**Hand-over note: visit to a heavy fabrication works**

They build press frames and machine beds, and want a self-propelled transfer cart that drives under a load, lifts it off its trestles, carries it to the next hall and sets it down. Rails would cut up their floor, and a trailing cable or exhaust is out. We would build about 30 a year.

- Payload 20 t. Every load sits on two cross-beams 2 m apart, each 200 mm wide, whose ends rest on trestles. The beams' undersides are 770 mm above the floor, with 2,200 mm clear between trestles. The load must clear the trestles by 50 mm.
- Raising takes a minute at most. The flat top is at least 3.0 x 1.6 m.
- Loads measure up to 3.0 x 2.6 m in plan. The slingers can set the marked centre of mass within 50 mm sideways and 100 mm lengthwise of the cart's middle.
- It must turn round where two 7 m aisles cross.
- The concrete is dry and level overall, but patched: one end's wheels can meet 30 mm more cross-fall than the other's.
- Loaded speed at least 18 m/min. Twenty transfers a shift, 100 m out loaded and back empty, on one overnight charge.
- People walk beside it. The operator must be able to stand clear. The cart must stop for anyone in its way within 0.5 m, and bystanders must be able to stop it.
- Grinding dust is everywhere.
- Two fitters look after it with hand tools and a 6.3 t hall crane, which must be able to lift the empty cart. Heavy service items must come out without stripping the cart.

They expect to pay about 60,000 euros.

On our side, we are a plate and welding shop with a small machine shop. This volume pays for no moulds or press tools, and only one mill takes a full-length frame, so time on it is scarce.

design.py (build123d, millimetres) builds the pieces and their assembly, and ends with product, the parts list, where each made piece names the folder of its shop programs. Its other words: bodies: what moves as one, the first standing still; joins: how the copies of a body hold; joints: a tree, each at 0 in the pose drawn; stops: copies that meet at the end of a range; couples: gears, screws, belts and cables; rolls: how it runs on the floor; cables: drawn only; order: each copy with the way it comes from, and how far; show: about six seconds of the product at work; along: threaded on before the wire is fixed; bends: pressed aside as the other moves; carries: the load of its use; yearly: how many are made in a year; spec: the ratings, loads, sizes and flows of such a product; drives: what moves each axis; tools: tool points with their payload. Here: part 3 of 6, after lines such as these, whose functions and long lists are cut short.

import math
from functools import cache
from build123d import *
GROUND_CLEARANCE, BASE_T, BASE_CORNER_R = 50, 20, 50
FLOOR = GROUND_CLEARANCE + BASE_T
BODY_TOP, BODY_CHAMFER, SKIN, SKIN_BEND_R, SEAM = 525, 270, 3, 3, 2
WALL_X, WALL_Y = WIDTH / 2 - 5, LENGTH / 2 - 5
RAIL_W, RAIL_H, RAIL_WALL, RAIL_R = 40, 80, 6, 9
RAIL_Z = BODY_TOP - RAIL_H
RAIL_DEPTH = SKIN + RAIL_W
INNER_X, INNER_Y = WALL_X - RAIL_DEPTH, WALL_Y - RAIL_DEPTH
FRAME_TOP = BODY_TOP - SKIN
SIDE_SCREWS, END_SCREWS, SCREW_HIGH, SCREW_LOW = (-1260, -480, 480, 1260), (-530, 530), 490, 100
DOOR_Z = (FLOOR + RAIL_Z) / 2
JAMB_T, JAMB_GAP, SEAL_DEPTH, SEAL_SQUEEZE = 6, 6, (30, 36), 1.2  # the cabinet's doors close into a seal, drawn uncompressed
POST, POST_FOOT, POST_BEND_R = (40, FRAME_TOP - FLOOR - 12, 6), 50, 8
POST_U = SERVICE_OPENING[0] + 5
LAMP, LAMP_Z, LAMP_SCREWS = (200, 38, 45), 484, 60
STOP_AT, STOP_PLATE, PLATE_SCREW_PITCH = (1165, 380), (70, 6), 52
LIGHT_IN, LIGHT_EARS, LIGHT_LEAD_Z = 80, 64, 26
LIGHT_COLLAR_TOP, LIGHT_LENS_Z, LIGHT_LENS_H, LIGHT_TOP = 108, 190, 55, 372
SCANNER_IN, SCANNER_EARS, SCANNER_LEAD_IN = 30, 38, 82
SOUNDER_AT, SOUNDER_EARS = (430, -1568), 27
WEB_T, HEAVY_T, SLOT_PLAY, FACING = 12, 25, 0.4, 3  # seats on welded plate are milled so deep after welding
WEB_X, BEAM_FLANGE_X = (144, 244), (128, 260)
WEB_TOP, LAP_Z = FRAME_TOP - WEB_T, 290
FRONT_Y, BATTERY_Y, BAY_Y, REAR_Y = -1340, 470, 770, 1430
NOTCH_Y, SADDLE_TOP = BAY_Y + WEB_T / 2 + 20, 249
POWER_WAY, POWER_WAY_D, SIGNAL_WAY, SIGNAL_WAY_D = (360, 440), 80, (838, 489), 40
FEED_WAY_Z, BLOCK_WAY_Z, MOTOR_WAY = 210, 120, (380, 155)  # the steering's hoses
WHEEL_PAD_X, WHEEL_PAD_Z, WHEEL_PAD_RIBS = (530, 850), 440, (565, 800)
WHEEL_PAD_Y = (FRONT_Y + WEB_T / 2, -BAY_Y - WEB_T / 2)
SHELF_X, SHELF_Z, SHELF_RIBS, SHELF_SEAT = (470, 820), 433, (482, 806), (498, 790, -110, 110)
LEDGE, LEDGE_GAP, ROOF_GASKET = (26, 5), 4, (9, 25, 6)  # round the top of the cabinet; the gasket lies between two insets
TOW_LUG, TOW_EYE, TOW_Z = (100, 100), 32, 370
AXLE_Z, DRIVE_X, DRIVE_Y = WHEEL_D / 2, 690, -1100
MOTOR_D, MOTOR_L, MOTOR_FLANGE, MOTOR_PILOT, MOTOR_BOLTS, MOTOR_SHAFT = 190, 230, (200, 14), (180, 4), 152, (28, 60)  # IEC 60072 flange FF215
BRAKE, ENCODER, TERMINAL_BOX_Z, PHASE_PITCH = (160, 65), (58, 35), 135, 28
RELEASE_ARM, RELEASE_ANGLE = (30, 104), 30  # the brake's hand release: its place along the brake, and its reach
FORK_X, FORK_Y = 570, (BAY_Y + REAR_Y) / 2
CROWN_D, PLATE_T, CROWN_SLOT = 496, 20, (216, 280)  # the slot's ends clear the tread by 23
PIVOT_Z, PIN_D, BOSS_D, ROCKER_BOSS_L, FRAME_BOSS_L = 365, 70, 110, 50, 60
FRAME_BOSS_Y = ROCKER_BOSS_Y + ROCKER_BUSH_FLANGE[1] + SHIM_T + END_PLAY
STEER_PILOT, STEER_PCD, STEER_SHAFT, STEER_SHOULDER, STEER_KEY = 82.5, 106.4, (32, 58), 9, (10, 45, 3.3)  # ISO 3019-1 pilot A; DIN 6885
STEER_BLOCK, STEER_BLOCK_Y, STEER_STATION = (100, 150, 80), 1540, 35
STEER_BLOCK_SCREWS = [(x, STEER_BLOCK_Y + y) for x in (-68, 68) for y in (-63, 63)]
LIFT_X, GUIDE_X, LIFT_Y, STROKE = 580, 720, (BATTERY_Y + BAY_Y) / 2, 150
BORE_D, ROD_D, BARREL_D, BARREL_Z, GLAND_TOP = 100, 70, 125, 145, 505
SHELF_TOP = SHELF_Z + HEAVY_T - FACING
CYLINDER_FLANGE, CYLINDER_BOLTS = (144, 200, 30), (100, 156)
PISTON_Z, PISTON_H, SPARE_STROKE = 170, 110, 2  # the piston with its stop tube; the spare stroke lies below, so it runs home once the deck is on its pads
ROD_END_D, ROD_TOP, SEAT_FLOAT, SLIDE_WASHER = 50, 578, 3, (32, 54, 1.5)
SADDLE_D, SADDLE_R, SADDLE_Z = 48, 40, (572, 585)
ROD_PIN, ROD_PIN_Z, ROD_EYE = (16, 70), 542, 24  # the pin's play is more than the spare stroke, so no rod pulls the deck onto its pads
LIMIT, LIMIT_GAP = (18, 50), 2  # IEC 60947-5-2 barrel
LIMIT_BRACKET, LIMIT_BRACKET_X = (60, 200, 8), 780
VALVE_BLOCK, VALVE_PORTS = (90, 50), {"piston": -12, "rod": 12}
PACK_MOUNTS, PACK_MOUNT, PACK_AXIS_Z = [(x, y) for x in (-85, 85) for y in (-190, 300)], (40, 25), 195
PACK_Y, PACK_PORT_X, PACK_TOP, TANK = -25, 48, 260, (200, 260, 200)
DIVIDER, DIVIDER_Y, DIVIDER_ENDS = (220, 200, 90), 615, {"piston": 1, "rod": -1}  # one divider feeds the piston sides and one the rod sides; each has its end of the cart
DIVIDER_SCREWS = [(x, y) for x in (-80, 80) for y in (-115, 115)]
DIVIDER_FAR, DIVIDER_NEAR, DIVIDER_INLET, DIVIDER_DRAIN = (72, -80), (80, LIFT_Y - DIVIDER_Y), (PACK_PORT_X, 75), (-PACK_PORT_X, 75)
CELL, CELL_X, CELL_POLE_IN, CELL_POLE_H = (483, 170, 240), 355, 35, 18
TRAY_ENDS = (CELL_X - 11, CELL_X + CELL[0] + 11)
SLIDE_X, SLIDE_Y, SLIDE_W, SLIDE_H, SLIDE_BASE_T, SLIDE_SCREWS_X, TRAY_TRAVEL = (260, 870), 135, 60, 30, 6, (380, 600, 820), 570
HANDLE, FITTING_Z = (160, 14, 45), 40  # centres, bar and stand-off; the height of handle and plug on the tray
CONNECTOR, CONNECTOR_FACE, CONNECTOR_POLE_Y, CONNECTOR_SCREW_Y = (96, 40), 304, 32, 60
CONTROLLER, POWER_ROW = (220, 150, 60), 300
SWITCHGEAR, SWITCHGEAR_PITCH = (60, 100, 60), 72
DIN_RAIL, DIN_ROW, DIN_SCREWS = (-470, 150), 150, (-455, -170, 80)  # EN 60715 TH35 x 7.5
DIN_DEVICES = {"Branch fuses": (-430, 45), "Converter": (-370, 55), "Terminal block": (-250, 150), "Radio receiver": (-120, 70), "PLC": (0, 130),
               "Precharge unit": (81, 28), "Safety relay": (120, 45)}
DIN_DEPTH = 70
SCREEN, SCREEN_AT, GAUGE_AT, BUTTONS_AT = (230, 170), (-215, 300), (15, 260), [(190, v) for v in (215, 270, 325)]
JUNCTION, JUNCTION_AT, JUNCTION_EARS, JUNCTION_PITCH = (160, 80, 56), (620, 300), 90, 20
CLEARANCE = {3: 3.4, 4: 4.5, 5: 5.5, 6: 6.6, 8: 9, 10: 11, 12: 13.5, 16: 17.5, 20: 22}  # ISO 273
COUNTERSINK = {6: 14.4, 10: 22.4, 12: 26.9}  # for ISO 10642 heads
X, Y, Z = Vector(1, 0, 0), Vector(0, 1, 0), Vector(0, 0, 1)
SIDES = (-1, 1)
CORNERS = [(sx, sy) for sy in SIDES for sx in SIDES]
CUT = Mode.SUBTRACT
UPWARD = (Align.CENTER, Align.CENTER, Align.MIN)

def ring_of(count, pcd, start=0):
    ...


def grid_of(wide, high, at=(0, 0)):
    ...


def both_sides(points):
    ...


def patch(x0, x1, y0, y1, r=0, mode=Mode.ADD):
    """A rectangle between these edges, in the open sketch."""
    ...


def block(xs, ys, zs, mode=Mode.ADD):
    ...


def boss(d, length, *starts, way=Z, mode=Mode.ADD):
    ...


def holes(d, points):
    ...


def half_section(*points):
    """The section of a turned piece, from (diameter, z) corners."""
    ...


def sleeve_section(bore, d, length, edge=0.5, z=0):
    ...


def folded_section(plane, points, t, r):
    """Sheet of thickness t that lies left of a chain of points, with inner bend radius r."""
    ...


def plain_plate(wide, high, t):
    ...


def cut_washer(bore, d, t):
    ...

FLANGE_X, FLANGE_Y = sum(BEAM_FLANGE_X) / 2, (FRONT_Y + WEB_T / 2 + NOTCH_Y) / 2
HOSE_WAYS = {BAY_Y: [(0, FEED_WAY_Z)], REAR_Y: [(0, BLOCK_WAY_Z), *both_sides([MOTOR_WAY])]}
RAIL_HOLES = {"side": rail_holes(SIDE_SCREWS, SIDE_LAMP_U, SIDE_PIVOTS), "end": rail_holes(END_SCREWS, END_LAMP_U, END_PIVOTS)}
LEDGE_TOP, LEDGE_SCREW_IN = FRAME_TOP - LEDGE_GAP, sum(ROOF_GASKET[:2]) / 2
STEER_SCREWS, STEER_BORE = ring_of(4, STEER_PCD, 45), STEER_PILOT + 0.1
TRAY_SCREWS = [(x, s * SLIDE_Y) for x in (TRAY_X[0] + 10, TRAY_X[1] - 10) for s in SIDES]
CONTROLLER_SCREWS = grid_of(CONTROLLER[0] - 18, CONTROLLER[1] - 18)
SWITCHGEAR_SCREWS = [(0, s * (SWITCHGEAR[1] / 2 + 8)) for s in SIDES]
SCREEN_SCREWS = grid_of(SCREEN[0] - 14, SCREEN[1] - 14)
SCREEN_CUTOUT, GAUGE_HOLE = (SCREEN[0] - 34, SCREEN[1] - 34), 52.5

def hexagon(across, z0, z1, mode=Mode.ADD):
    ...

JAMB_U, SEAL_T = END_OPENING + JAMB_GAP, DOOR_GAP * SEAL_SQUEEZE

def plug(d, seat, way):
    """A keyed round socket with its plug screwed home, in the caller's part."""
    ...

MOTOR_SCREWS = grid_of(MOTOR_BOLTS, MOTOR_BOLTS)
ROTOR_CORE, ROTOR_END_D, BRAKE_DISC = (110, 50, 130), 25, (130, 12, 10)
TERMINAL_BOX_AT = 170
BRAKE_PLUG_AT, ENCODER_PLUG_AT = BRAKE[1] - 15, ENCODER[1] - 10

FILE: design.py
@cache
def make_motor_stator():
    side, t = MOTOR_FLANGE
    with BuildPart() as stator:
        with BuildSketch():
            RectangleRounded(side, side, 14)
        extrude(amount=t)
        boss(*MOTOR_PILOT, way=-Z)
        boss(MOTOR_D - 24, MOTOR_L)
        with BuildSketch(Plane.XY.offset(2 * t + 4)):
            with PolarLocations(MOTOR_D / 2 - 8, 24, 7.5):
                Rectangle(15, 4)
        extrude(amount=MOTOR_L - 2 * t - 10)
        block((-45, 45), (60, TERMINAL_BOX_Z), (TERMINAL_BOX_AT - 45, TERMINAL_BOX_AT + 45))
        for k in (-1, 0, 1):
            plug(20, (k * PHASE_PITCH, TERMINAL_BOX_Z, TERMINAL_BOX_AT), Y)  # single-pole plugs, 120 A and 16 mm2
        boss(ROTOR_CORE[0] + 1, ROTOR_CORE[2] + 20, (0, 0, ROTOR_CORE[1] - 10), mode=CUT)
        Hole(MOTOR_SHAFT[0] / 2 + 0.05)
        boss(CLEARANCE[12], t, *[(x, y, 0) for x, y in MOTOR_SCREWS], mode=CUT)
    return stator.part


@cache
def make_motor_rotor():
    d, length = MOTOR_SHAFT
    with BuildPart() as rotor:
        boss(d, length + MOTOR_L, (0, 0, -length))
        boss(ROTOR_CORE[0], ROTOR_CORE[2], (0, 0, ROTOR_CORE[1]))
        boss(ROTOR_END_D, BRAKE[1] + 20, (0, 0, MOTOR_L))
        block((-4, 4), (0, d / 2 + 3), (5 - length, -5))
    return rotor.part


@cache
def make_brake_housing():
    (d, length), (disc, at, t) = BRAKE, BRAKE_DISC
    with BuildPart() as brake:
        revolve(half_section((ROTOR_END_D + 5, 0), (d, 0), (d, at), (d - 8, at), (d - 8, at + t), (d, at + t), (d, length - 4), (d - 8, length), (ROTOR_END_D + 5, length),
                             (ROTOR_END_D + 5, at + t + 0.2), (disc + 4, at + t + 0.2), (disc + 4, at - 0.2), (ROTOR_END_D + 5, at - 0.2)), Axis.Z)
        plug(12, (0, d / 2 - 2, BRAKE_PLUG_AT), Y)  # M12
        with PolarLocations(0, 2, 90 - RELEASE_ANGLE, 4 * RELEASE_ANGLE):  # the outboard arm is cabled to the release lever
            with Locations((d / 2 - 2, 0, RELEASE_ARM[0])):
                Box(RELEASE_ARM[1] - d / 2 + 10, 14, 8, align=(Align.MIN, Align.CENTER, Align.CENTER))
    return brake.part


@cache
def make_brake_disc():
    return cut_washer(ROTOR_END_D, BRAKE_DISC[0], BRAKE_DISC[2])


@cache
def make_encoder():
    with BuildPart() as encoder:
        boss(*ENCODER)
        plug(12, (0, ENCODER[0] / 2 - 2, ENCODER_PLUG_AT), Y)  # M12
        boss(ROTOR_END_D + 0.2, 22, mode=CUT)
    return encoder.part


RELEASE_BASE, RELEASE_SEAT, RELEASE_SWITCH = (50, 80, 30), 10, (30, 45, 24)
RELEASE_PLUG = Vector(0, -RELEASE_BASE[1] / 2 - RELEASE_SWITCH[1], RELEASE_BASE[2] / 2)


@cache
def make_release_lever():
    """Locks over centre to hold a brake open for towing. Drawn without its travel"""
    wide, high, deep = RELEASE_BASE
    with BuildPart() as lever:
        with BuildSketch():
            RectangleRounded(wide, high, 5)
        extrude(amount=deep)
        boss(12, 60, (0, high / 2, deep / 2), way=Y)
        boss(22, 40, (0, high / 2 + 60, deep / 2), way=Y)
        Hole(CLEARANCE[8] / 2)
        boss(15, deep, (0, 0, RELEASE_SEAT), mode=CUT)
    return lever.part


@cache
def make_release_switch():
    """Hangs under the lever, whose cam forces its two contacts open as soon as the lever leaves its rest."""
    wide, high, deep = RELEASE_SWITCH
    with BuildPart() as switch:
        with BuildSketch(Plane.XY.offset(RELEASE_PLUG.Z - deep / 2)):
            patch(-wide / 2, wide / 2, RELEASE_PLUG.Y, RELEASE_PLUG.Y + high, 3)
        extrude(amount=deep)
        plug(12, RELEASE_PLUG, -Y)  # M12
    return switch.part


# ================================================================ bought: hydraulics
VALVE_SCREWS, VALVE_TAP_DEPTH = [(-30, 30), (30, -30)], 14
VALVE_Z = BARREL_Z - VALVE_BLOCK[1]


@cache
def make_cylinder_barrel():
    with BuildPart() as barrel:
        revolve(half_section((0, BARREL_Z), (BARREL_D - 6, BARREL_Z), (BARREL_D, BARREL_Z + 3), (BARREL_D, SHELF_TOP), (BARREL_D - 10, SHELF_TOP), (BARREL_D - 10, GLAND_TOP - 3),
                             (BARREL_D - 16, GLAND_TOP), (0, GLAND_TOP)), Axis.Z)
        with BuildSketch(Plane.XY.offset(SHELF_TOP)):
            RectangleRounded(*CYLINDER_FLANGE[:2], 12)
        extrude(amount=CYLINDER_FLANGE[2])
        boss(BORE_D, PISTON_H + STROKE + SPARE_STROKE, (0, 0, PISTON_Z - SPARE_STROKE), mode=CUT)
        boss(ROD_D + 0.1, GLAND_TOP, (0, 0, PISTON_Z), mode=CUT)
        boss(CLEARANCE[16], CYLINDER_FLANGE[2], *[(x, y, SHELF_TOP) for x, y in grid_of(*CYLINDER_BOLTS)], mode=CUT)
        boss(8, VALVE_TAP_DEPTH, *[(x, y, BARREL_Z) for x, y in VALVE_SCREWS], mode=CUT)
    return barrel.part


def saddle_section(d):
    """Half of a ball-bottomed disc of diameter d, up to the saddle's face."""
    low, high = SADDLE_Z
    with BuildSketch(Plane.XZ) as section:
        with Locations((0, low + SADDLE_R)):
            Circle(SADDLE_R)
        patch(0, d / 2, low - 1, high, mode=Mode.INTERSECT)
    return section.sketch


@cache
def make_cylinder_rod():
    shoulder, top = GLAND_TOP + SPARE_STROKE + 2, PISTON_Z + PISTON_H
    with BuildPart() as rod:
        revolve(half_section((0, PISTON_Z), (BORE_D - 0.1, PISTON_Z), (BORE_D - 0.1, top), (ROD_D, top), (ROD_D, shoulder), (ROD_END_D, shoulder),
                             (ROD_END_D, ROD_TOP - 1), (ROD_END_D - 2, ROD_TOP), (0, ROD_TOP)), Axis.Z)
        revolve(saddle_section(ROD_END_D), Axis.Z, mode=CUT)
        boss(ROD_EYE, ROD_D, (0, -ROD_D / 2, ROD_PIN_Z), way=Y, mode=CUT)
    return rod.part


@cache
def make_rod_saddle():
    """Hardened, ground and chromed; captive in the rod's cup."""
    with BuildPart() as saddle:
        revolve(saddle_section(SADDLE_D), Axis.Z)
        chamfer(saddle.faces().sort_by(Axis.Z)[-1].edges(), 0.5)
    return saddle.part


@cache
def make_holding_valve():
    side, high = VALVE_BLOCK
    with BuildPart() as valve:
        block((-side / 2, side / 2), (-side / 2, side / 2), (VALVE_Z, BARREL_Z))
        boss(26, 30, (0, side / 2, VALVE_Z + high / 2), way=Y)
        boss(30, 25, (side / 2, 0, VALVE_Z + high / 2), way=X)  # knob for lowering without power; it faces the service door
        boss(19, 4, *[(-side / 2, y, VALVE_Z + high / 2) for y in VALVE_PORTS.values()], way=X, mode=CUT)
        boss(CLEARANCE[8], high, *[(x, y, VALVE_Z) for x, y in VALVE_SCREWS], mode=CUT)
    return valve.part


PACK_Z, PACK_FOOT_T, TANK_FOOT_T, MANIFOLD_L, PUMP_MOTOR, PUMP_STUDS = FLOOR + PACK_MOUNT[1], 12, 8, 100, (130, 230), (25, PACK_Y - 250, 272)
PACK_PORT_H, STEER_FEED_Y, GAUGE_THREAD = 12, PACK_Y + 34, 13.16  # ISO 228 G1/4
SOLENOID_SCREWS, SOLENOID_SEAT, SOLENOID_TAP_DEPTH = grid_of(32, 40.5), 80, 14  # ISO 4401 size 03
SOLENOID_Z, COIL_PLUG_AT, COIL_PLUG_TOP = 70, 70, 120
LIFT_VALVE_TAPS = [(x, PACK_Y + y, PACK_TOP) for x, y in SOLENOID_SCREWS]
PUMP_FLANGE_T, PUMP_SCREWS = 10, grid_of(110, 110)
GAUGE_PORT, SWITCH_PORT = [Vector(s * 78, PACK_Y - 34, PACK_TOP) for s in SIDES[::-1]]  # both on the lift's pressure line
THERMAL_PLUG, LEVEL_PLUG = Vector(0, PACK_Y - 200, PACK_AXIS_Z + PUMP_MOTOR[0] / 2 - 2), Vector(0, PACK_Y + 160, PACK_Z + PACK_FOOT_T + TANK[2])
RELIEF_PLUG, TANK_DRAIN = Vector(92, PACK_Y, PACK_AXIS_Z + 11), (60, PACK_Y + 205)
TANK_SCREWS = both_sides([(88, PACK_Y + MANIFOLD_L / 2 - 15), (45, PACK_Y + MANIFOLD_L / 2 + TANK[1] + 15)])


@cache
def make_pump_manifold():
    with BuildPart() as pump:
        block((-110, 110), (PACK_MOUNTS[0][1] - 20, PACK_MOUNTS[1][1] + 15), (PACK_Z, PACK_Z + PACK_FOOT_T))
        block((-70, 70), (PACK_Y - MANIFOLD_L / 2, PACK_Y + MANIFOLD_L / 2), (PACK_Z, PACK_TOP))
        boss(22, PACK_PORT_H, *[(s * PACK_PORT_X, y, PACK_TOP) for s in SIDES for y in (PACK_Y, STEER_FEED_Y)])
        block((-95, 95), (PACK_Y - MANIFOLD_L / 2, PACK_Y - 18), (PACK_TOP - 35, PACK_TOP))
        for s in SIDES:  # the main relief, and the lift's with the coil that shuts it off
            boss(26, 35, (s * 70, PACK_Y, PACK_AXIS_Z), way=s * X)
        plug(12, RELIEF_PLUG, Z)  # M12
        holes(CLEARANCE[8], PACK_MOUNTS)
        holes(8, TANK_SCREWS)
        boss(6, 14, *[(x, PACK_Y - MANIFOLD_L / 2, PACK_AXIS_Z + z) for x, z in PUMP_SCREWS], way=Y, mode=CUT)
        boss(5, SOLENOID_TAP_DEPTH, *LIFT_VALVE_TAPS, way=-Z, mode=CUT)
        boss(GAUGE_THREAD, 14, GAUGE_PORT, SWITCH_PORT, way=-Z, mode=CUT)
    return pump.part


@cache
def make_pump_motor():
    d, length = PUMP_MOTOR
    with BuildPart() as motor:
        boss(d, length, (0, PACK_Y - MANIFOLD_L / 2, PACK_AXIS_Z), way=-Y)
        chamfer(motor.faces().sort_by(Axis.Y)[0].edges(), 8)
        boss(16, 30, *[(s * PUMP_STUDS[0], *PUMP_STUDS[1:]) for s in SIDES], way=-Z)
        plug(12, THERMAL_PLUG, Z)  # M12
        with BuildSketch(Plane((0, PACK_Y - MANIFOLD_L / 2, PACK_AXIS_Z), x_dir=X, z_dir=-Y)):
            RectangleRounded(d + 4, d + 4, 10)
            with Locations(*PUMP_SCREWS):
                Circle(CLEARANCE[6] / 2, mode=CUT)
        extrude(amount=PUMP_FLANGE_T)
    return motor.part


@cache
def make_oil_tank():
    wide, length, high = TANK
    y, z = PACK_Y + MANIFOLD_L / 2, PACK_Z + PACK_FOOT_T
    with BuildPart() as tank:
        block((-wide / 2, wide / 2), (y, y + length), (z, z + high))
        fillet(tank.edges().filter_by(Axis.Y), 25)
        boss(45, 30, (0, y + length - 60, z + high))
        plug(12, LEVEL_PLUG, Z)  # M12
        boss(22, PACK_PORT_H, *[(x, y, z + high) for x, y in both_sides([TANK_DRAIN])])
        block((-wide / 2, wide / 2), (y, y + length), (z, z + TANK_FOOT_T))
        for u, v in TANK_SCREWS:
            block((u - 12, u + 12), (v - 15, v + 15), (z, z + TANK_FOOT_T))
        holes(CLEARANCE[8], TANK_SCREWS)
    return tank.part


@cache
def make_solenoid_valve():
    with BuildPart() as valve:
        block((-23, 23), (-35, 35), (0, SOLENOID_Z + 25))
        boss(44, 200, (0, -100, SOLENOID_Z), way=Y)
        for s in SIDES:
            block((-14, 14), (s * COIL_PLUG_AT - 14, s * COIL_PLUG_AT + 14), (SOLENOID_Z, COIL_PLUG_TOP))
        holes(CLEARANCE[5], SOLENOID_SCREWS)
        boss(9.5, 30, *[(x, y, SOLENOID_SEAT) for x, y in SOLENOID_SCREWS], mode=CUT)
    return valve.part


@cache
def make_pressure_gauge():
    """Its dial looks up, through the hatch."""
    with BuildPart() as gauge:
        boss(GAUGE_THREAD, 11, way=-Z)
        hexagon(17, 0, 12)
        boss(63, 28, (0, 0, 12))
    return gauge.part


PRESSURE_SWITCH_H = 50


@cache
def make_pressure_switch():
    with BuildPart() as switch:
        boss(GAUGE_THREAD, 11, way=-Z)
        hexagon(27, 0, 14)
        boss(26, PRESSURE_SWITCH_H)
        plug(12, (0, 0, PRESSURE_SWITCH_H), Z)  # M12
    return switch.part


@cache
def make_pack_mount():
    with BuildPart() as mount:
        boss(*PACK_MOUNT)
        boss(8, 14, way=-Z)
        boss(8, 11, (0, 0, PACK_MOUNT[1]), way=-Z, mode=CUT)
    return mount.part

DIVIDER_PORTS = [*both_sides([DIVIDER_FAR, DIVIDER_NEAR]), DIVIDER_INLET, DIVIDER_DRAIN]
DIVIDER_FOOT_T, DIVIDER_TOP = 12, FLOOR + DIVIDER[2] + 15


@cache
def make_flow_divider():
    wide, length, high = DIVIDER
    with BuildPart() as divider:
        block((-wide / 2, wide / 2), (-127, 127), (FLOOR, FLOOR + DIVIDER_FOOT_T))
        block((-wide / 2, wide / 2), (-length / 2, length / 2), (FLOOR, FLOOR + high))
        boss(20, DIVIDER_TOP - FLOOR - high, *[(x, y, FLOOR + high) for x, y in DIVIDER_PORTS])
        holes(CLEARANCE[8], DIVIDER_SCREWS)
    return divider.part


STEER_FOOT_T, STEER_PORT_PITCH, STEER_PORT_H, STEER_BLOCK_TOP = 12, 32, 8, FLOOR + STEER_BLOCK[2]
STEER_VALVE_TAPS = [(y, STEER_BLOCK_Y + s * STEER_STATION + x, STEER_BLOCK_TOP) for s in SIDES for x, y in SOLENOID_SCREWS]


@cache
def make_steering_block():
    """Pressure and tank ports face forward; each station's two work ports face its own motor."""
    wide, length, _ = STEER_BLOCK
    front, rear = STEER_BLOCK_Y - length / 2, STEER_BLOCK_Y + length / 2
    with BuildPart() as plate:
        block((-wide / 2 - 30, wide / 2 + 30), (front, rear), (FLOOR, FLOOR + STEER_FOOT_T))
        block((-wide / 2, wide / 2), (front, rear), (FLOOR, STEER_BLOCK_TOP))
        for s in SIDES:
            boss(22, STEER_PORT_H, (s * STEER_PORT_PITCH / 2, front, BLOCK_WAY_Z), way=-Y)
            boss(22, STEER_PORT_H, *[(s * wide / 2, STEER_BLOCK_Y + s * STEER_STATION + k * STEER_PORT_PITCH / 2, BLOCK_WAY_Z) for k in SIDES], way=s * X)
        holes(CLEARANCE[8], STEER_BLOCK_SCREWS)
        boss(5, SOLENOID_TAP_DEPTH, *STEER_VALVE_TAPS, way=-Z, mode=CUT)
    return plate.part


# An orbital motor's flange face is z = 0; its shaft points up and its ports toward +y.
STEER_FLANGE, STEER_BODY, STEER_PORTS_AT, STEER_COLLAR_D, STEER_TAP_DEPTH = (103, 15), (90, 230), (52, -198), 42, 20
STEER_SHAFT_END, STEER_PLUG_Z = STEER_SHOULDER + STEER_SHAFT[1], -STEER_BODY[1] - ENCODER[1] / 2


@cache
def make_steering_motor():
    (side, t), (face, z) = STEER_FLANGE, STEER_PORTS_AT
    with BuildPart() as case:
        with BuildSketch():
            RectangleRounded(side, side, 12)
        extrude(amount=-t)
        boss(STEER_PILOT, 6)
        boss(*STEER_BODY, way=-Z)
        block((-28, 28), (0, face - STEER_PORT_H + 4), (z - 20, z + 20))
        boss(22, face + 4, *[(s * STEER_PORT_PITCH / 2, 0, z) for s in SIDES], way=Y)
        boss(STEER_COLLAR_D + 0.1, 100, (0, 0, 6), way=-Z, mode=CUT)
        boss(STEER_BODY[0] - 24, 60, (0, 0, -90), way=-Z, mode=CUT)
        holes(CLEARANCE[10], STEER_SCREWS)
    return case.part


@cache
def make_steering_shaft():
    (d, length), (wide, long, _) = STEER_SHAFT, STEER_KEY
    with BuildPart() as shaft:
        revolve(half_section((0, -149.9), (STEER_BODY[0] - 24.2, -149.9), (STEER_BODY[0] - 24.2, -90.1), (STEER_COLLAR_D, -90.1), (STEER_COLLAR_D, STEER_SHOULDER), (d, STEER_SHOULDER),
                             (d, STEER_SHAFT_END - 1), (d - 2, STEER_SHAFT_END), (0, STEER_SHAFT_END)), Axis.Z)
        with BuildSketch(Plane((0, 0, STEER_SHOULDER + length / 2), x_dir=Z, z_dir=X)):
            SlotOverall(long, wide - 0.02)
        extrude(amount=d / 2 + 3)
        boss(8, STEER_TAP_DEPTH, (0, 0, STEER_SHAFT_END), way=-Z, mode=CUT)
    return shaft.part


@cache
def make_steering_encoder():
    with BuildPart() as encoder:
        boss(*ENCODER, (0, 0, -STEER_BODY[1]), way=-Z)
        plug(12, (0, ENCODER[0] / 2 - 2, STEER_PLUG_Z), Y)  # M12
    return encoder.part


# ================================================================ bought: latches, lamps and sensors; z points out of the wall
LATCH_PLATE, SPINDLE_D, SPINDLE_SQUARE, CAM = (28, 104, 5), 12, 9, (45, 20, 4)
CAM_DEPTH, CAM_RAMP, KEY_BARREL_AT = RAIL_DEPTH + POST[2], (4.5, 3), 31


@cache
def make_latch_housing():
    with BuildPart() as housing:
        with BuildSketch():
            RectangleRounded(*LATCH_PLATE[:2], 6)
        extrude(amount=LATCH_PLATE[2])
        boss(22, CAM_DEPTH - 0.3, way=-Z)
        Hole(SPINDLE_D / 2 + 0.1)
        with BuildSketch():  # room for the handle's stop lug
            patch(-2, 10, -2, 10)
            Circle(9.5, mode=Mode.INTERSECT)
        extrude(amount=LATCH_PLATE[2], mode=CUT)
    return housing.part


@cache
def make_latch_handle(hand):
    """hand is 1 for a door that is hinged on the right. Either way the cam opens upward, so its weight keeps it shut."""
    top = LATCH_PLATE[2] + 0.2
    with BuildPart() as handle:
        with BuildSketch(Plane.XY.offset(top)):
            RectangleRounded(16, 84, 5)
        extrude(amount=6)
        boss(12, 7.5, (0, -KEY_BARREL_AT, top))
        block((-0.75, 0.75), (-KEY_BARREL_AT - 4, 4 - KEY_BARREL_AT), (top + 3, top + 8), CUT)
        boss(SPINDLE_D, top + CAM_DEPTH, (0, 0, top), way=-Z)
        block(*[(0, 9), (-2, 2)][::-hand], (0.2, top))
        block((-SPINDLE_SQUARE / 2, SPINDLE_SQUARE / 2), (-SPINDLE_SQUARE / 2, SPINDLE_SQUARE / 2), (0.2 - CAM_DEPTH - CAM[2], -CAM_DEPTH))
        boss(6, 13, (0, 0, -CAM_DEPTH - CAM[2]), mode=CUT)
    return handle.part


@cache
def make_latch_cam():
    reach, wide, t = CAM
    with BuildPart() as cam:
        with BuildSketch():
            patch(-reach, wide / 2, -wide / 2, wide / 2, 6)
            Rectangle(SPINDLE_SQUARE + 0.1, SPINDLE_SQUARE + 0.1, mode=CUT)
        extrude(amount=t)
        face = cam.faces().sort_by(Axis.Z)[-1]
        chamfer(face.outer_wire().edges(), *CAM_RAMP, reference=face)  # draws the door in against its pad and seal
    return cam.part


def thin_nut(d, across, high):
    with BuildPart() as nut:
        hexagon(across, -high, 0)
        Hole(d / 2)
    return nut.part


@cache
def make_panel_nut():
    return thin_nut(22, 27, 6)


LAMP_SEAT, LAMP_CAP = 12, 24


@cache
def make_lamp_bar():
    length, high, deep = LAMP
    with BuildPart() as lamp:
        with BuildSketch(Plane.XZ):
            Polygon((-length / 2, 0), (length / 2, 0), (length / 2, deep * 0.55), (length / 2 - 14, deep), (14 - length / 2, deep), (-length / 2, deep * 0.55), align=None)
        extrude(amount=high / 2, both=True)
        fillet([e for f in lamp.faces().filter_by(Axis.Y) for e in f.edges() if e.center().Z > 1], 9)
        for s in SIDES:  # seams of the end caps
            with BuildSketch(Plane.YZ.offset(s * (length / 2 - LAMP_CAP))):
                patch(-high, high, 0, 2 * deep)
                patch(1 - high / 2, high / 2 - 1, -deep, deep - 1, 8, CUT)
            extrude(amount=0.75, both=True, mode=CUT)
        holes(CLEARANCE[5], both_sides([(LAMP_SCREWS, 0)]))
        boss(10, deep, *[(s * LAMP_SCREWS, 0, LAMP_SEAT) for s in SIDES], mode=CUT)
    return lamp.part


BARREL_L, CONTACT_DEPTH = 16, 42


@cache
def make_stop_collar():
    with BuildPart() as collar:
        t = STOP_PLATE[1]
        revolve(half_section((0, -BARREL_L), (22, -BARREL_L), (22, t), (46, t), (46, t + 14), (40, t + 22), (0, t + 22)), Axis.Z)
    return collar.part


@cache
def make_stop_mushroom():
    with BuildPart() as button:
        z = STOP_PLATE[1] + 22
        revolve(half_section((0, z), (24, z), (24, z + 7), (40, z + 9), (40, z + 18), (34, z + 23), (18, z + 26), (0, z + 26)), Axis.Z)
    return button.part


@cache
def make_contact_block():
    with BuildPart() as contacts:
        block((-15, 15), (-20, 20), (-CONTACT_DEPTH, 0))
        boss(22, BARREL_L, way=-Z, mode=CUT)
    return contacts.part


@cache
def make_push_button():
    with BuildPart() as button:
        revolve(half_section((0, -CONTACT_DEPTH), (19, -CONTACT_DEPTH), (19, -BARREL_L), (22, -BARREL_L), (22, 0), (30, 0), (28, 10), (23, 10), (23, 12), (0, 12)), Axis.Z)
    return button.part


ISOLATOR_PLATE, ISOLATOR_SEAT, ISOLATOR_BODY, ISOLATOR_STUDS = (68, 12), 9.5, 70, (18, 10)


@cache
def make_isolator_plate():
    with BuildPart() as plate:
        with BuildSketch():
            RectangleRounded(ISOLATOR_PLATE[0], ISOLATOR_PLATE[0], 6)
        extrude(amount=ISOLATOR_PLATE[1])
        boss(22, BARREL_L, way=-Z)
        with Locations(*[(x, y, ISOLATOR_PLATE[1]) for x, y in grid_of(PLATE_SCREW_PITCH, PLATE_SCREW_PITCH)]):
            CounterBoreHole(CLEARANCE[4] / 2, 4.25, ISOLATOR_PLATE[1] - ISOLATOR_SEAT)
    return plate.part


@cache
def make_isolator_knob():
    with BuildPart() as knob:
        boss(42, 10, (0, 0, ISOLATOR_PLATE[1]))
        with BuildSketch(Plane.XY.offset(ISOLATOR_PLATE[1] + 10)):
            SlotOverall(52, 13, rotation=-45)
        extrude(amount=22)
    return knob.part


@cache
def make_isolator_body():
    half = ISOLATOR_BODY / 2
    with BuildPart() as body:
        block((-half, half), (-half, half), (-ISOLATOR_BODY, 0))
        boss(20, ISOLATOR_STUDS[1], *[(0, s * ISOLATOR_STUDS[0], -ISOLATOR_BODY) for s in SIDES], way=-Z)
        boss(22, BARREL_L, way=-Z, mode=CUT)
    return body.part


CHARGE_DEPTH = 55


@cache
def make_charge_socket():
    with BuildPart() as socket:
        revolve(half_section((0, -CHARGE_DEPTH), (36, -CHARGE_DEPTH), (36, 0), (70, 0), (70, 4), (62, 6), (60, 11), (54, 13), (0, 13)), Axis.Z)
    return socket.part


@cache
def make_charge_nut():
    return thin_nut(36, 41, 8)


LIGHT_BASE_D, LIGHT_COLLAR, LIGHT_LENS_D, LIGHT_EAR_T, LIGHT_GLAND = 86, (110, 48), 54, 8, 58


@cache
def make_light_base():
    """Stands on z = 0, with its lead toward +y."""
    d, z = LIGHT_COLLAR
    with BuildPart() as base:
        revolve(half_section((0, 0), (LIGHT_BASE_D, 0), (LIGHT_BASE_D, z), (d - 4, z), (d, z + 2), (d, LIGHT_COLLAR_TOP - 8), (d - 16, LIGHT_COLLAR_TOP), (0, LIGHT_COLLAR_TOP)), Axis.Z)
        with BuildSketch(Plane.XY.offset(z)):
            with PolarLocations(d / 2 + 1, 24):
                Circle(2.5)
        extrude(amount=LIGHT_COLLAR_TOP - z, mode=CUT)
        with BuildSketch():
            SlotCenterToCenter(2 * LIGHT_EARS, 20)
        extrude(amount=LIGHT_EAR_T)
        for turn, stub, reach in ((-35, 34, 72), (-125, 28, 50), (90, 24, LIGHT_GLAND)):
            boss(stub, reach, (0, 0, LIGHT_LEAD_Z), way=X.rotate(Axis.Z, turn))
        boss(CLEARANCE[6], LIGHT_EAR_T, *[(s * LIGHT_EARS, 0, 0) for s in SIDES], mode=CUT)
    return base.part


@cache
def make_light_column():
    with BuildPart() as column:
        boss(LIGHT_LENS_D, LIGHT_LENS_Z - LIGHT_COLLAR_TOP, (0, 0, LIGHT_COLLAR_TOP))
    return column.part


@cache
def make_light_lens():
    with BuildPart() as lens:
        boss(LIGHT_LENS_D, LIGHT_LENS_H)
        chamfer(lens.edges().filter_by(GeomType.CIRCLE), 1.5)
    return lens.part


@cache
def make_light_dome():
    with BuildPart() as dome:
        top = LIGHT_TOP - 6
        revolve(half_section((58, LIGHT_COLLAR_TOP), (64, LIGHT_COLLAR_TOP), (64, top - 5), (54, top), (0, top), (0, top - 3), (52, top - 3), (58, top - 6)), Axis.Z)
    return dome.part


@cache
def make_light_guard():
    with BuildPart() as guard:
        boss(4, LIGHT_TOP - LIGHT_COLLAR_TOP, *[(x, y, LIGHT_COLLAR_TOP) for x, y in ring_of(4, 78, 45)])
        for k in range(5):
            revolve(sleeve_section(80, 89, 4, 1, LIGHT_COLLAR_TOP + 38 + 46 * k), Axis.Z)
        revolve(half_section((42, LIGHT_TOP), (92, LIGHT_TOP - 4), (92, LIGHT_TOP + 2), (66, LIGHT_TOP + 10), (42, LIGHT_TOP + 10)), Axis.Z)
    return guard.part


SCANNER_BASE, SCANNER_EAR_T, SCANNER_LEAD_Z = (56, 38), 5, 22


@cache
def make_scanner_base():
    side, high = SCANNER_BASE
    with BuildPart() as base:
        with BuildSketch():
            RectangleRounded(side, side, 4)
        extrude(amount=high)
        for x in (-16, 0, 16):
            block((x - 2, x + 2), (-side / 2, 3 - side / 2), (6, high), CUT)
        with BuildSketch():
            SlotCenterToCenter(2 * SCANNER_EARS, 14)
        extrude(amount=SCANNER_EAR_T)
        holes(CLEARANCE[5], both_sides([(SCANNER_EARS, 0)]))
    return base.part


@cache
def make_scanner_head():
    z = SCANNER_BASE[1]
    with BuildPart() as head:
        revolve(half_section((0, z), (46, z), (52, z + 32), (52, z + 40), (48, z + 42), (0, z + 42)), Axis.Z)
    return head.part


SOUNDER, SOUNDER_FOOT_T = (36, 110), 4


@cache
def make_sounder_body():
    d, length = SOUNDER
    with BuildPart() as body:
        boss(d, length, (-length / 2, 0, d / 2 + 2), way=X)
        boss(d + 4, 6, *[(x, 0, d / 2 + 2.5) for x in (-length / 2, -34, 24, length / 2 - 6)], way=X)
        block((-20, 20), (-SOUNDER_EARS - 7, SOUNDER_EARS + 7), (0, SOUNDER_FOOT_T))
        holes(CLEARANCE[3], [(0, s * SOUNDER_EARS) for s in SIDES])
    return body.part


@cache
def make_sounder_lens():
    d, length = SOUNDER
    with BuildPart() as lens:
        boss(d - 4, 26, (-length / 2, 0, d / 2 + 2), way=-X)
        fillet(lens.faces().sort_by(Axis.X)[0].edges(), 12)
    return lens.part


EAR_T = 5


def eared_box(wide, high, deep, screws, d):
    """A case on a flange, open in the caller's part."""
    reach, rise = max(abs(x) for x, _ in screws) + 8, max(abs(y) for _, y in screws) + 9
    with BuildSketch() as case:
        RectangleRounded(wide, high, 4)
    extrude(case.sketch, deep, dir=Z)
    block((-reach, reach), (-rise, rise), (0, EAR_T))
    holes(CLEARANCE[d], screws)


LIMIT_NUT_H = 4


@cache
def make_limit_switch():
    """Its sensing face is z = 0."""
    with BuildPart() as switch:
        boss(*LIMIT)
        plug(12, (0, 0, LIMIT[1]), Z)  # M12
    return switch.part


@cache
def make_switch_nut():
    return thin_nut(LIMIT[0], 24, LIMIT_NUT_H)


GLAND_H = 10


@cache
def make_junction_box():
    wide, high, deep = JUNCTION
    with BuildPart() as box:
        eared_box(wide, high, deep, both_sides([(JUNCTION_EARS, 0)]), 5)
        boss(16, GLAND_H, *[(k * JUNCTION_PITCH, high / 2, deep / 2) for k in range(-3, 4)], way=Y)
        boss(16, GLAND_H, *[(k * JUNCTION_PITCH, -high / 2, deep / 2) for k in range(-2, 3)], way=-Y)
    return box.part


# ================================================================ bought: batteries and switchgear
STUD_D, STUD_H, STUD_W, CONTROLLER_STUD_PITCH, SWITCHGEAR_STUD = 18, 10, 40, 36, 15
CONTROLLER_PLUG, CONTROLLER_PLUG_H = (50, -50), 10
CONTROLLER_STUDS, CONTROLLER_PLUGS = {"plus": -2, "minus": -1, "U": 0, "V": 1, "W": 2}, {"bus": -1, "safe torque off": 0, "encoder": 1}  # from left to right
POLE_TAP_DEPTH, POLE_FUSE = 14, (24, 22, 10)
PLUS_POLE, MINUS_POLE = POLES = [(s * (CELL[0] / 2 - CELL_POLE_IN), 0, CELL[2] + CELL_POLE_H) for s in SIDES]


@cache
def make_battery():
    length, wide, high = CELL
    with BuildPart() as battery:
        Box(length, wide, high, align=UPWARD)
        fillet(battery.edges(), 5)
        boss(36, CELL_POLE_H / 2, (PLUS_POLE[0], 0, high))  # the plus pole has a collar
        boss(22, CELL_POLE_H, *POLES, way=-Z)
        boss(8, POLE_TAP_DEPTH, *POLES, way=-Z, mode=CUT)
    return battery.part


@cache
def make_pole_fuse():
    across, high, stud = POLE_FUSE
    with BuildPart() as fuse:
        hexagon(across, 0, high)
        boss(8, stud, way=-Z)
    return fuse.part


# A slide lies flat along x. Its middle member and its balls are not drawn
SLIDE_STOP, SLIDE_NECK_Z, SLIDE_TAP_DEPTH = 10, 14, 12
SLIDE_TAIL = SLIDE_X[1] - SLIDE_STOP - TRAY_TRAVEL
SLIDE_TAPS = [(x, 0, SLIDE_H) for x, y in TRAY_SCREWS if y > 0]


@cache
def make_slide_track():
    back, front = SLIDE_X
    with BuildPart() as track:
        block(SLIDE_X, (-SLIDE_W / 2, SLIDE_W / 2), (0, SLIDE_H - 3))
        block((back + SLIDE_STOP, front - SLIDE_STOP), (-20, 20), (SLIDE_BASE_T, SLIDE_H), CUT)
        block((back + SLIDE_STOP, front), (-20, 20), (SLIDE_NECK_Z, SLIDE_H), CUT)
        block((back + SLIDE_STOP, front), (-25, 25), (SLIDE_NECK_Z, SLIDE_NECK_Z + 8), CUT)
        with Locations(*[(x, 0, SLIDE_BASE_T) for x in SLIDE_SCREWS_X]):
            CounterSinkHole(CLEARANCE[6] / 2, COUNTERSINK[6] / 2, counter_sink_angle=90)
    return track.part


@cache
def make_slide_runner():
    back, front, low = SLIDE_X[0] + SLIDE_STOP, SLIDE_X[1], SLIDE_NECK_Z + 0.05
    with BuildPart() as runner:
        block((back, front), (-19.95, 19.95), (low, SLIDE_H))
        block((back, front), (-24.95, 24.95), (low, low + 7.9))
        block((back, SLIDE_TAIL), (-15, 15), (SLIDE_BASE_T + 1, low))  # meets the track's stop at each end
        block((front, front + 22), (-10, 10), (SLIDE_H - 10, SLIDE_H - 6))  # lever of the lock
        holes(16, [(x, 0) for x in SLIDE_SCREWS_X])
        boss(8, SLIDE_TAP_DEPTH, *SLIDE_TAPS, way=-Z, mode=CUT)
    return runner.part


HANDLE_TAP_DEPTH = 12


@cache
def make_tray_handle():
    centres, d, high = HANDLE
    with BuildPart() as handle:
        with BuildLine(Plane.XZ) as bow:
            FilletPolyline((-centres / 2, 0), (-centres / 2, high), (centres / 2, high), (centres / 2, 0), radius=20)
        with BuildSketch():
            with Locations((-centres / 2, 0)):
                Circle(d / 2)
        sweep(path=bow.line)
        boss(6, HANDLE_TAP_DEPTH, *[(s * centres / 2, 0, 0) for s in SIDES], mode=CUT)
    return handle.part


# The drawer connector lies as on the tray. It parts as the tray is drawn, and its contacts are shrouded.
CONNECTOR_NOSE, CONNECTOR_FLANGE_T, CONNECTOR_TAP_DEPTH = (22, 60, 24), 8, 12
SOCKET_X, CONNECTOR_TOP = WEB_X[1] + WEB_T / 2, FITTING_Z + CONNECTOR[1] / 2
SOCKET_POLE_X, PLUG_POLE_X = SOCKET_X + 25, TRAY_ENDS[0] - 22
PLUG_TAPS = [(TRAY_ENDS[0], s * CONNECTOR_POLE_Y, FITTING_Z) for s in SIDES]


def connector_body(xs, pole_x):
    wide, high = CONNECTOR
    block(xs, (-wide / 2, wide / 2), (FITTING_Z - high / 2, CONNECTOR_TOP))
    boss(STUD_D, STUD_H, *[(pole_x, s * CONNECTOR_POLE_Y, CONNECTOR_TOP) for s in SIDES])


def connector_nose(play):
    with BuildSketch(Plane((CONNECTOR_FACE + 1, 0, FITTING_Z), x_dir=Y, z_dir=-X)) as nose:
        RectangleRounded(CONNECTOR_NOSE[1] + play, CONNECTOR_NOSE[2] + play, 6)
    return nose.sketch


@cache
def make_tray_plug():
    with BuildPart() as unit:
        connector_body((CONNECTOR_FACE + 1, TRAY_ENDS[0]), PLUG_POLE_X)
        extrude(connector_nose(0), CONNECTOR_NOSE[0], dir=-X)
        chamfer(unit.faces().sort_by(Axis.X)[0].edges(), 4)  # lead-in
        boss(6, CONNECTOR_TAP_DEPTH, *PLUG_TAPS, way=-X, mode=CUT)
    return unit.part


@cache
def make_tray_socket():
    with BuildPart() as unit:
        connector_body((SOCKET_X, CONNECTOR_FACE - 1), SOCKET_POLE_X)
        block((SOCKET_X, SOCKET_X + CONNECTOR_FLANGE_T), (-CONNECTOR_SCREW_Y - 10, CONNECTOR_SCREW_Y + 10), (FITTING_Z - CONNECTOR[1] / 2, CONNECTOR_TOP))
        extrude(connector_nose(2), CONNECTOR_NOSE[0] + 2, dir=-X, mode=CUT)
        boss(CLEARANCE[6], CONNECTOR_FLANGE_T, *[(SOCKET_X, s * CONNECTOR_SCREW_Y, FITTING_Z) for s in SIDES], way=X, mode=CUT)
    return unit.part


@cache
def make_motor_controller():
    wide, high, deep = CONTROLLER
    with BuildPart() as controller:
        eared_box(wide - 40, high, deep, CONTROLLER_SCREWS, 5)
        boss(STUD_D, STUD_H, *[(k * CONTROLLER_STUD_PITCH, high / 2, STUD_W) for k in CONTROLLER_STUDS.values()], way=Y)
        u, v = CONTROLLER_PLUG
        for k in CONTROLLER_PLUGS.values():  # keyed plugs
            block((k * u - 18, k * u + 18), (v - 9, v + 9), (deep, deep + CONTROLLER_PLUG_H))
        for k in range(-4, 5):  # cooling ribs
            block((18 * k - 5, 18 * k + 5), (-25, high / 2), (deep - 8, deep), CUT)
    return controller.part


COIL_U, COIL_V, COIL_H = 12, -30, 10


def switchgear(coil):
    """The two top studs are one pole, and the front stud is the other."""
    wide, high, deep = SWITCHGEAR
    with BuildPart() as unit:
        eared_box(wide, high, deep, SWITCHGEAR_SCREWS, 5)
        boss(STUD_D, STUD_H, *[(s * SWITCHGEAR_STUD, high / 2, STUD_W) for s in SIDES], way=Y)
        boss(STUD_D, STUD_H, (0, 0, deep))
        for s in SIDES if coil else ():  # the coil's plug on the left, the mirror contact's on the right
            block((s * COIL_U - 9, s * COIL_U + 9), (COIL_V - 7, COIL_V + 7), (deep, deep + COIL_H))
    return unit.part


@cache
def make_contactor():
    return switchgear(coil=True)


@cache
def make_fuse_holder():
    return switchgear(coil=False)


@cache
def make_din_rail():
    with BuildPart() as rail:
        hat = [(-17.5, 6.5), (-13.5, 6.5), (-13.5, 0), (13.5, 0), (13.5, 6.5), (17.5, 6.5)]
        extrude(folded_section(Plane.YZ.offset(DIN_RAIL[0]), hat, 1, 0.8), DIN_RAIL[1] - DIN_RAIL[0], dir=X)
        holes(CLEARANCE[5], [(u, 0) for u in DIN_SCREWS])
    return rail.part


@cache
def make_din_device(name):
    half = DIN_DEVICES[name][1] / 2
    with BuildPart() as device:
        with BuildSketch(Plane.YZ):
            side = [(45, 3), (45, 48), (34, 48), (34, DIN_DEPTH)]
            catch = [(17.6, 7.5), (17.6, 6.45), (17, 6.45), (18.4, 3)]
            Polygon(*catch, *side, *[(-y, z) for y, z in (catch + side)[::-1]], align=None)
        extrude(amount=half, both=True)
    return device.part


SCREEN_BEZEL, SCREEN_DEPTH, SCREEN_GLASS, GAUGE_DEPTH = 8, 40, (176, 112, 2), 38


@cache
def make_screen_case():
    with BuildPart() as case:
        with BuildSketch():
            RectangleRounded(*SCREEN, 8)
        extrude(amount=SCREEN_BEZEL)
        with BuildSketch():
            Rectangle(SCREEN_CUTOUT[0] - 2, SCREEN_CUTOUT[1] - 2)
        extrude(amount=-SCREEN_DEPTH)
        with BuildSketch(Plane.XY.offset(SCREEN_BEZEL)):
            Rectangle(*SCREEN_GLASS[:2])
        extrude(amount=-2 * SCREEN_GLASS[2], mode=CUT)
        holes(CLEARANCE[4], SCREEN_SCREWS)
    return case.part


@cache
def make_screen_face():
    return plain_plate(*SCREEN_GLASS)


@cache
def make_charge_gauge():
    with BuildPart() as gauge:
        revolve(half_section((0, -GAUGE_DEPTH), (52, -GAUGE_DEPTH), (52, 0), (62, 0), (58, 6), (0, 6)), Axis.Z)
    return gauge.part


@cache
def make_gauge_nut():
    return thin_nut(52, 60, 8)


# ================================================================ layout, in the order of assembly
# Screws go in with medium-strength thread locker. The large weldments are stress relieved, and their seats are then milled.
PLACES, BODIES, JOINS, JOINTS, STOPS, ORDER = {}, {"frame": []}, [], [], [], []


def at(origin, z=Z, x=None):
    """A place whose z axis points along z."""
    z = Vector(z)
    return Plane(Vector(origin), x_dir=Vector(x) if x is not None else (Y if abs(z.X) > 0.99 else X), z_dir=z).location


def way_of(place, local=Z):
    plane = Plane(place)
    return plane.x_dir * local.X + plane.y_dir * local.Y + plane.z_dir * local.Z


def xyz(vector):
    return [round(v, 4) for v in Vector(vector)]


def fit(piece, body, *places):
    """Lists copies of a piece on a body, and gives their names."""
    first = len(PLACES.setdefault(piece, []))
    PLACES[piece] += places
    names = [f"{piece}-{first + k + 1}" for k in range(len(places))]
    BODIES.setdefault(body, []).extend(names)
    return names


def put(steps, names, way=None, travel=0):
    steps.append({"put": names} | ({"from": xyz(way), "travel": travel} if travel else {}))
    return names


def mount(steps, piece, body, places, way=None, travel=0):
    return put(steps, fit(piece, body, *places), way, travel)


def thread_in(steps, names, *moves):
    steps.append({"put": names, "path": [xyz(move) for move in moves]})
    return names


def screw(steps, kind, d, length, body, seat, points=((0, 0),), path=()):
    """Screws whose heads bear on the plane of seat; path: their way in, where that is long."""
    names = fit(f"{kind} M{d}x{length}", body, *[seat * Pos(*p) for p in points])
    return thread_in(steps, names, *path) if path else put(steps, names, way_of(seat), length + 3)


def join(how, names, others):
    JOINS.extend([a, b, how] for a in names for b in others)


def put_group(steps, name, inner, way, travel):
    steps += [{"group": name, "steps": inner}, {"put": ["@" + name], "from": xyz(way), "travel": travel}]


def hinge(name, on, moves, where, axis, **more):
    JOINTS.append({"name": name, "type": "hinge", "on": on, "moves": moves, "at": xyz(where), "axis": xyz(axis), **more})


def lengthwise(x, t, y=0, z=0):
    """An upright plate that runs along the cart, centred on x."""
    return at((x - t / 2, y, z), X, Y)


def crosswise(y, t, x=0, z=0):
    return at((x, y + t / 2, z), -Y, X)


def octagon(half_x, half_y, clip, z):
    """Places of the ends, sides and corners of an octagon; each has -y outward."""
    ends = [Pos(0, s * half_y, z) * Rot(0, 0, 90 + 90 * s) for s in SIDES]
    sides = [Pos(s * half_x, 0, z) * Rot(0, 0, 90 * s) for s in SIDES]
    corners = [Pos(sx * (half_x - clip / 2), sy * (half_y - clip / 2), z) * Rot(0, 0, sx * (90 + 45 * sy)) for sx, sy in CORNERS]
    return ends, sides, corners


def weld_octagon(steps, names, body, places):
    """Eight mitred bars; gives the ends, the sides and the corners."""
    ends, sides, corners = [[mount(steps, name, body, [p], way_of(p, -Y), 120)[0] for p in group] for name, group in zip(names, places)]
    for (sx, sy), corner in zip(CORNERS, corners):
        join("weld", [corner], [sides[sx > 0], ends[sy > 0]])
    return ends, sides, corners


HAND = {-1: "left", 1: "right"}
WALLS = {"front": at((0, -WALL_Y, 0), -Y, X), "rear": at((0, WALL_Y, 0), Y, -X), "left": at((-WALL_X, 0, 0), -X, -Y), "right": at((WALL_X, 0, 0), X, Y)}
WALL_SCREWS = {"front": END_SCREWS, "rear": END_SCREWS, "left": SIDE_SCREWS, "right": SIDE_SCREWS}
FLIP = Rot(180, 0, 0)

# ---------------------------------------------------------------- the chassis is MAG welded on its base plate
base = mount(ORDER, "Base plate", "frame", [Pos(0, 0, GROUND_CLEARANCE)])
webs = mount(ORDER, "Beam web", "frame", [lengthwise(s * x, WEB_T) for s in SIDES for x in WEB_X], Z, 50)
members = {y: mount(ORDER, name, "frame", [crosswise(y, WEB_T)], Z, 480) for name, y in (
    ("Front member", FRONT_Y), ("Cross member", -BAY_Y), ("Cross member", -BATTERY_Y), ("Cross member", BATTERY_Y), ("Pivot member", BAY_Y), ("Rear member", REAR_Y))}
all_members = [name for names in members.values() for name in names]
join("weld", webs + all_members, base)
join("weld", all_members, webs)
for s, pair in zip(SIDES, (webs[:2], webs[2:])):
    x = s * FLANGE_X
    join("weld", mount(ORDER, "Beam flange", "frame", [Pos(x, FLANGE_Y, WEB_TOP)], Z, 40), pair + all_members[:5])
    join("weld", mount(ORDER, "Beam saddle", "frame", [Pos(x, (REAR_Y - WEB_T / 2 + NOTCH_Y) / 2, SADDLE_TOP - WEB_T)], Z, 300), pair + members[REAR_Y])
    join("weld", mount(ORDER, "Tow lug", "frame", [lengthwise(x, PLATE_T, REAR_Y + WEB_T / 2, TOW_Z)], Y, 30), members[REAR_Y])
    ends = members[FRONT_Y] + members[-BAY_Y]
    pad = mount(ORDER, "Wheel pad", "frame", [at((s * DRIVE_X, DRIVE_Y, WHEEL_PAD_Z + HEAVY_T * (s < 0)), s * Z, s * X)], Z, 100)
    ribs = mount(ORDER, "Pad rib", "frame", [lengthwise(s * x, WEB_T, sum(WHEEL_PAD_Y) / 2, (FRAME_TOP + WHEEL_PAD_Z + HEAVY_T) / 2) for x in WHEEL_PAD_RIBS], Z, 80)
    join("weld", pad + ribs, ends)
    join("weld", ribs, pad)
for sx, sy in CORNERS:
    ends = members[sy * BATTERY_Y] + members[sy * BAY_Y]
    shelf = mount(ORDER, "Cylinder shelf", "frame", [at((sx * LIFT_X, sy * LIFT_Y, SHELF_Z), Z, sx * X)], Z, 110)
    ribs = mount(ORDER, "Shelf rib", "frame", [lengthwise(sx * x, WEB_T, sy * LIFT_Y, (FRAME_TOP + SHELF_Z + HEAVY_T) / 2) for x in SHELF_RIBS], Z, 90)
    join("weld", shelf + ribs, ends)
    join("weld", ribs, shelf)
    join("weld", mount(ORDER, "Switch bracket", "frame", [lengthwise(sx * LIMIT_BRACKET_X, LIMIT_BRACKET[2], sy * LIFT_Y)], sx * X, 150), shelf)
for s, y in zip(SIDES, (BAY_Y, REAR_Y)):
    join("weld", mount(ORDER, "Frame boss", "frame", [at((0, FORK_Y + s * FRAME_BOSS_Y, PIVOT_Z), s * Y)], -s * Y, 70), members[y])
corner_plates = {}
rail_ends, rail_sides, rail_corners = octagon(WALL_X - SKIN, WALL_Y - SKIN, BODY_CHAMFER, RAIL_Z)
side_rails = [mount(ORDER, "Side rail", "frame", [p], Z, 100)[0] for p in rail_sides]
join("weld", side_rails, all_members[:5])
corner_rails = [mount(ORDER, "Corner rail", "frame", [p], Z, 100)[0] for p in rail_corners]
end_rails = [mount(ORDER, "End rail", "frame", [p], Z, 100)[0] for p in rail_ends]
for (sx, sy), rail, place in zip(CORNERS, corner_rails, octagon(WALL_X, WALL_Y, BODY_CHAMFER, FLOOR)[2]):
    beside = [side_rails[sx > 0], end_rails[sy > 0]]
    join("weld", [rail], beside)
    corner_plates[mount(ORDER, "Corner plate", "frame", [place], way_of(place, -Y), 250)[0]] = place
    join("weld", list(corner_plates)[-1:], beside + base + members[FRONT_Y] * (sy < 0))
wall_rails = {"front": end_rails[:1], "rear": end_rails[1:], "left": side_rails[:1], "right": side_rails[1:]}
posts = {}
for side, us in (("front", [0]), ("left", [-POST_U, 0, POST_U]), ("right", [-POST_U, 0, POST_U])):
    names = mount(ORDER, "Door post", "frame", [WALLS[side] * Pos(u, FLOOR, -RAIL_DEPTH) for u in us], Z, 480)
    join("weld", names, base + wall_rails[side])
    posts |= {(side, u): name for u, name in zip(us, names)}
join("weld", mount(ORDER, "Door jamb", "frame", [lengthwise(s * (JAMB_U + JAMB_T / 2), JAMB_T, -INNER_Y - RAIL_W / 2, DOOR_Z) for s in SIDES], -Y, 60), base + end_rails[:1])
ledge = mount(ORDER, "Roof ledge", "frame", [Pos(0, 0, LEDGE_TOP - LEDGE[1])], Z, 30)
join("weld", ledge, end_rails[:1] + corner_rails[:2] + members[FRONT_Y])
for side, wall in WALLS.items():
    join("weld", mount(ORDER, "Cleat", "frame", [wall * at((u, FLOOR, -SKIN), Y, X) for u in WALL_SCREWS[side]], way_of(wall), 50), base)
for y in (FRONT_Y, -BAY_Y, -BATTERY_Y, BATTERY_Y, BAY_Y):
    for piece, (x, z) in (("Signal grommet", SIGNAL_WAY), ("Power grommet", POWER_WAY))[:1 + (y < BAY_Y)]:
        join("snap", mount(ORDER, piece, "frame", [at((s * x, y, z), Y) for s in SIDES], Y, 30), members[y])
for y, ways in (*HOSE_WAYS.items(), (FRONT_Y, [(0, POWER_WAY[1])])):
    join("snap", mount(ORDER, "Power grommet", "frame", [at((x, y, z), Y) for x, z in ways], Y, 30), members[y])
for kind, rails, places in (("side", side_rails, rail_sides), ("end", end_rails, rail_ends)):
    for rail, place in zip(rails, places):
        seats = [place * at((u, RAIL_W - RAIL_WALL / 2, z), Y) for u, _, z in RAIL_HOLES[kind][1]]
        join("snap", mount(ORDER, "Rail grommet", "frame", seats, way_of(place, Y), 20), [rail])
for plate, place in corner_plates.items():
    join("snap", mount(ORDER, "Lead grommet", "frame", [place * at((0, SKIN / 2, LIGHT_LEAD_Z), Y)], way_of(place, -Y), 20), [plate])
pads = {}
for (side, u), post in posts.items():
    if u:
        pads[side, u] = mount(ORDER, "Door pad", "frame", [WALLS[side] * Pos(u, DOOR_Z, -RAIL_DEPTH)], way_of(WALLS[side]), 60)[0]
        join("glue", [pads[side, u]], [post])

# ---------------------------------------------------------------- drive units, built on the bench and lifted in from below
DRIVES, COUPLES, TYRES = [], [], []
WHEEL_TORQUE, WHEEL_PEAK, WHEEL_SPEED = 1580, 2700, 100  # 3 kW at 1500 rpm through 90:1 at 92%; the reducer limits the peak
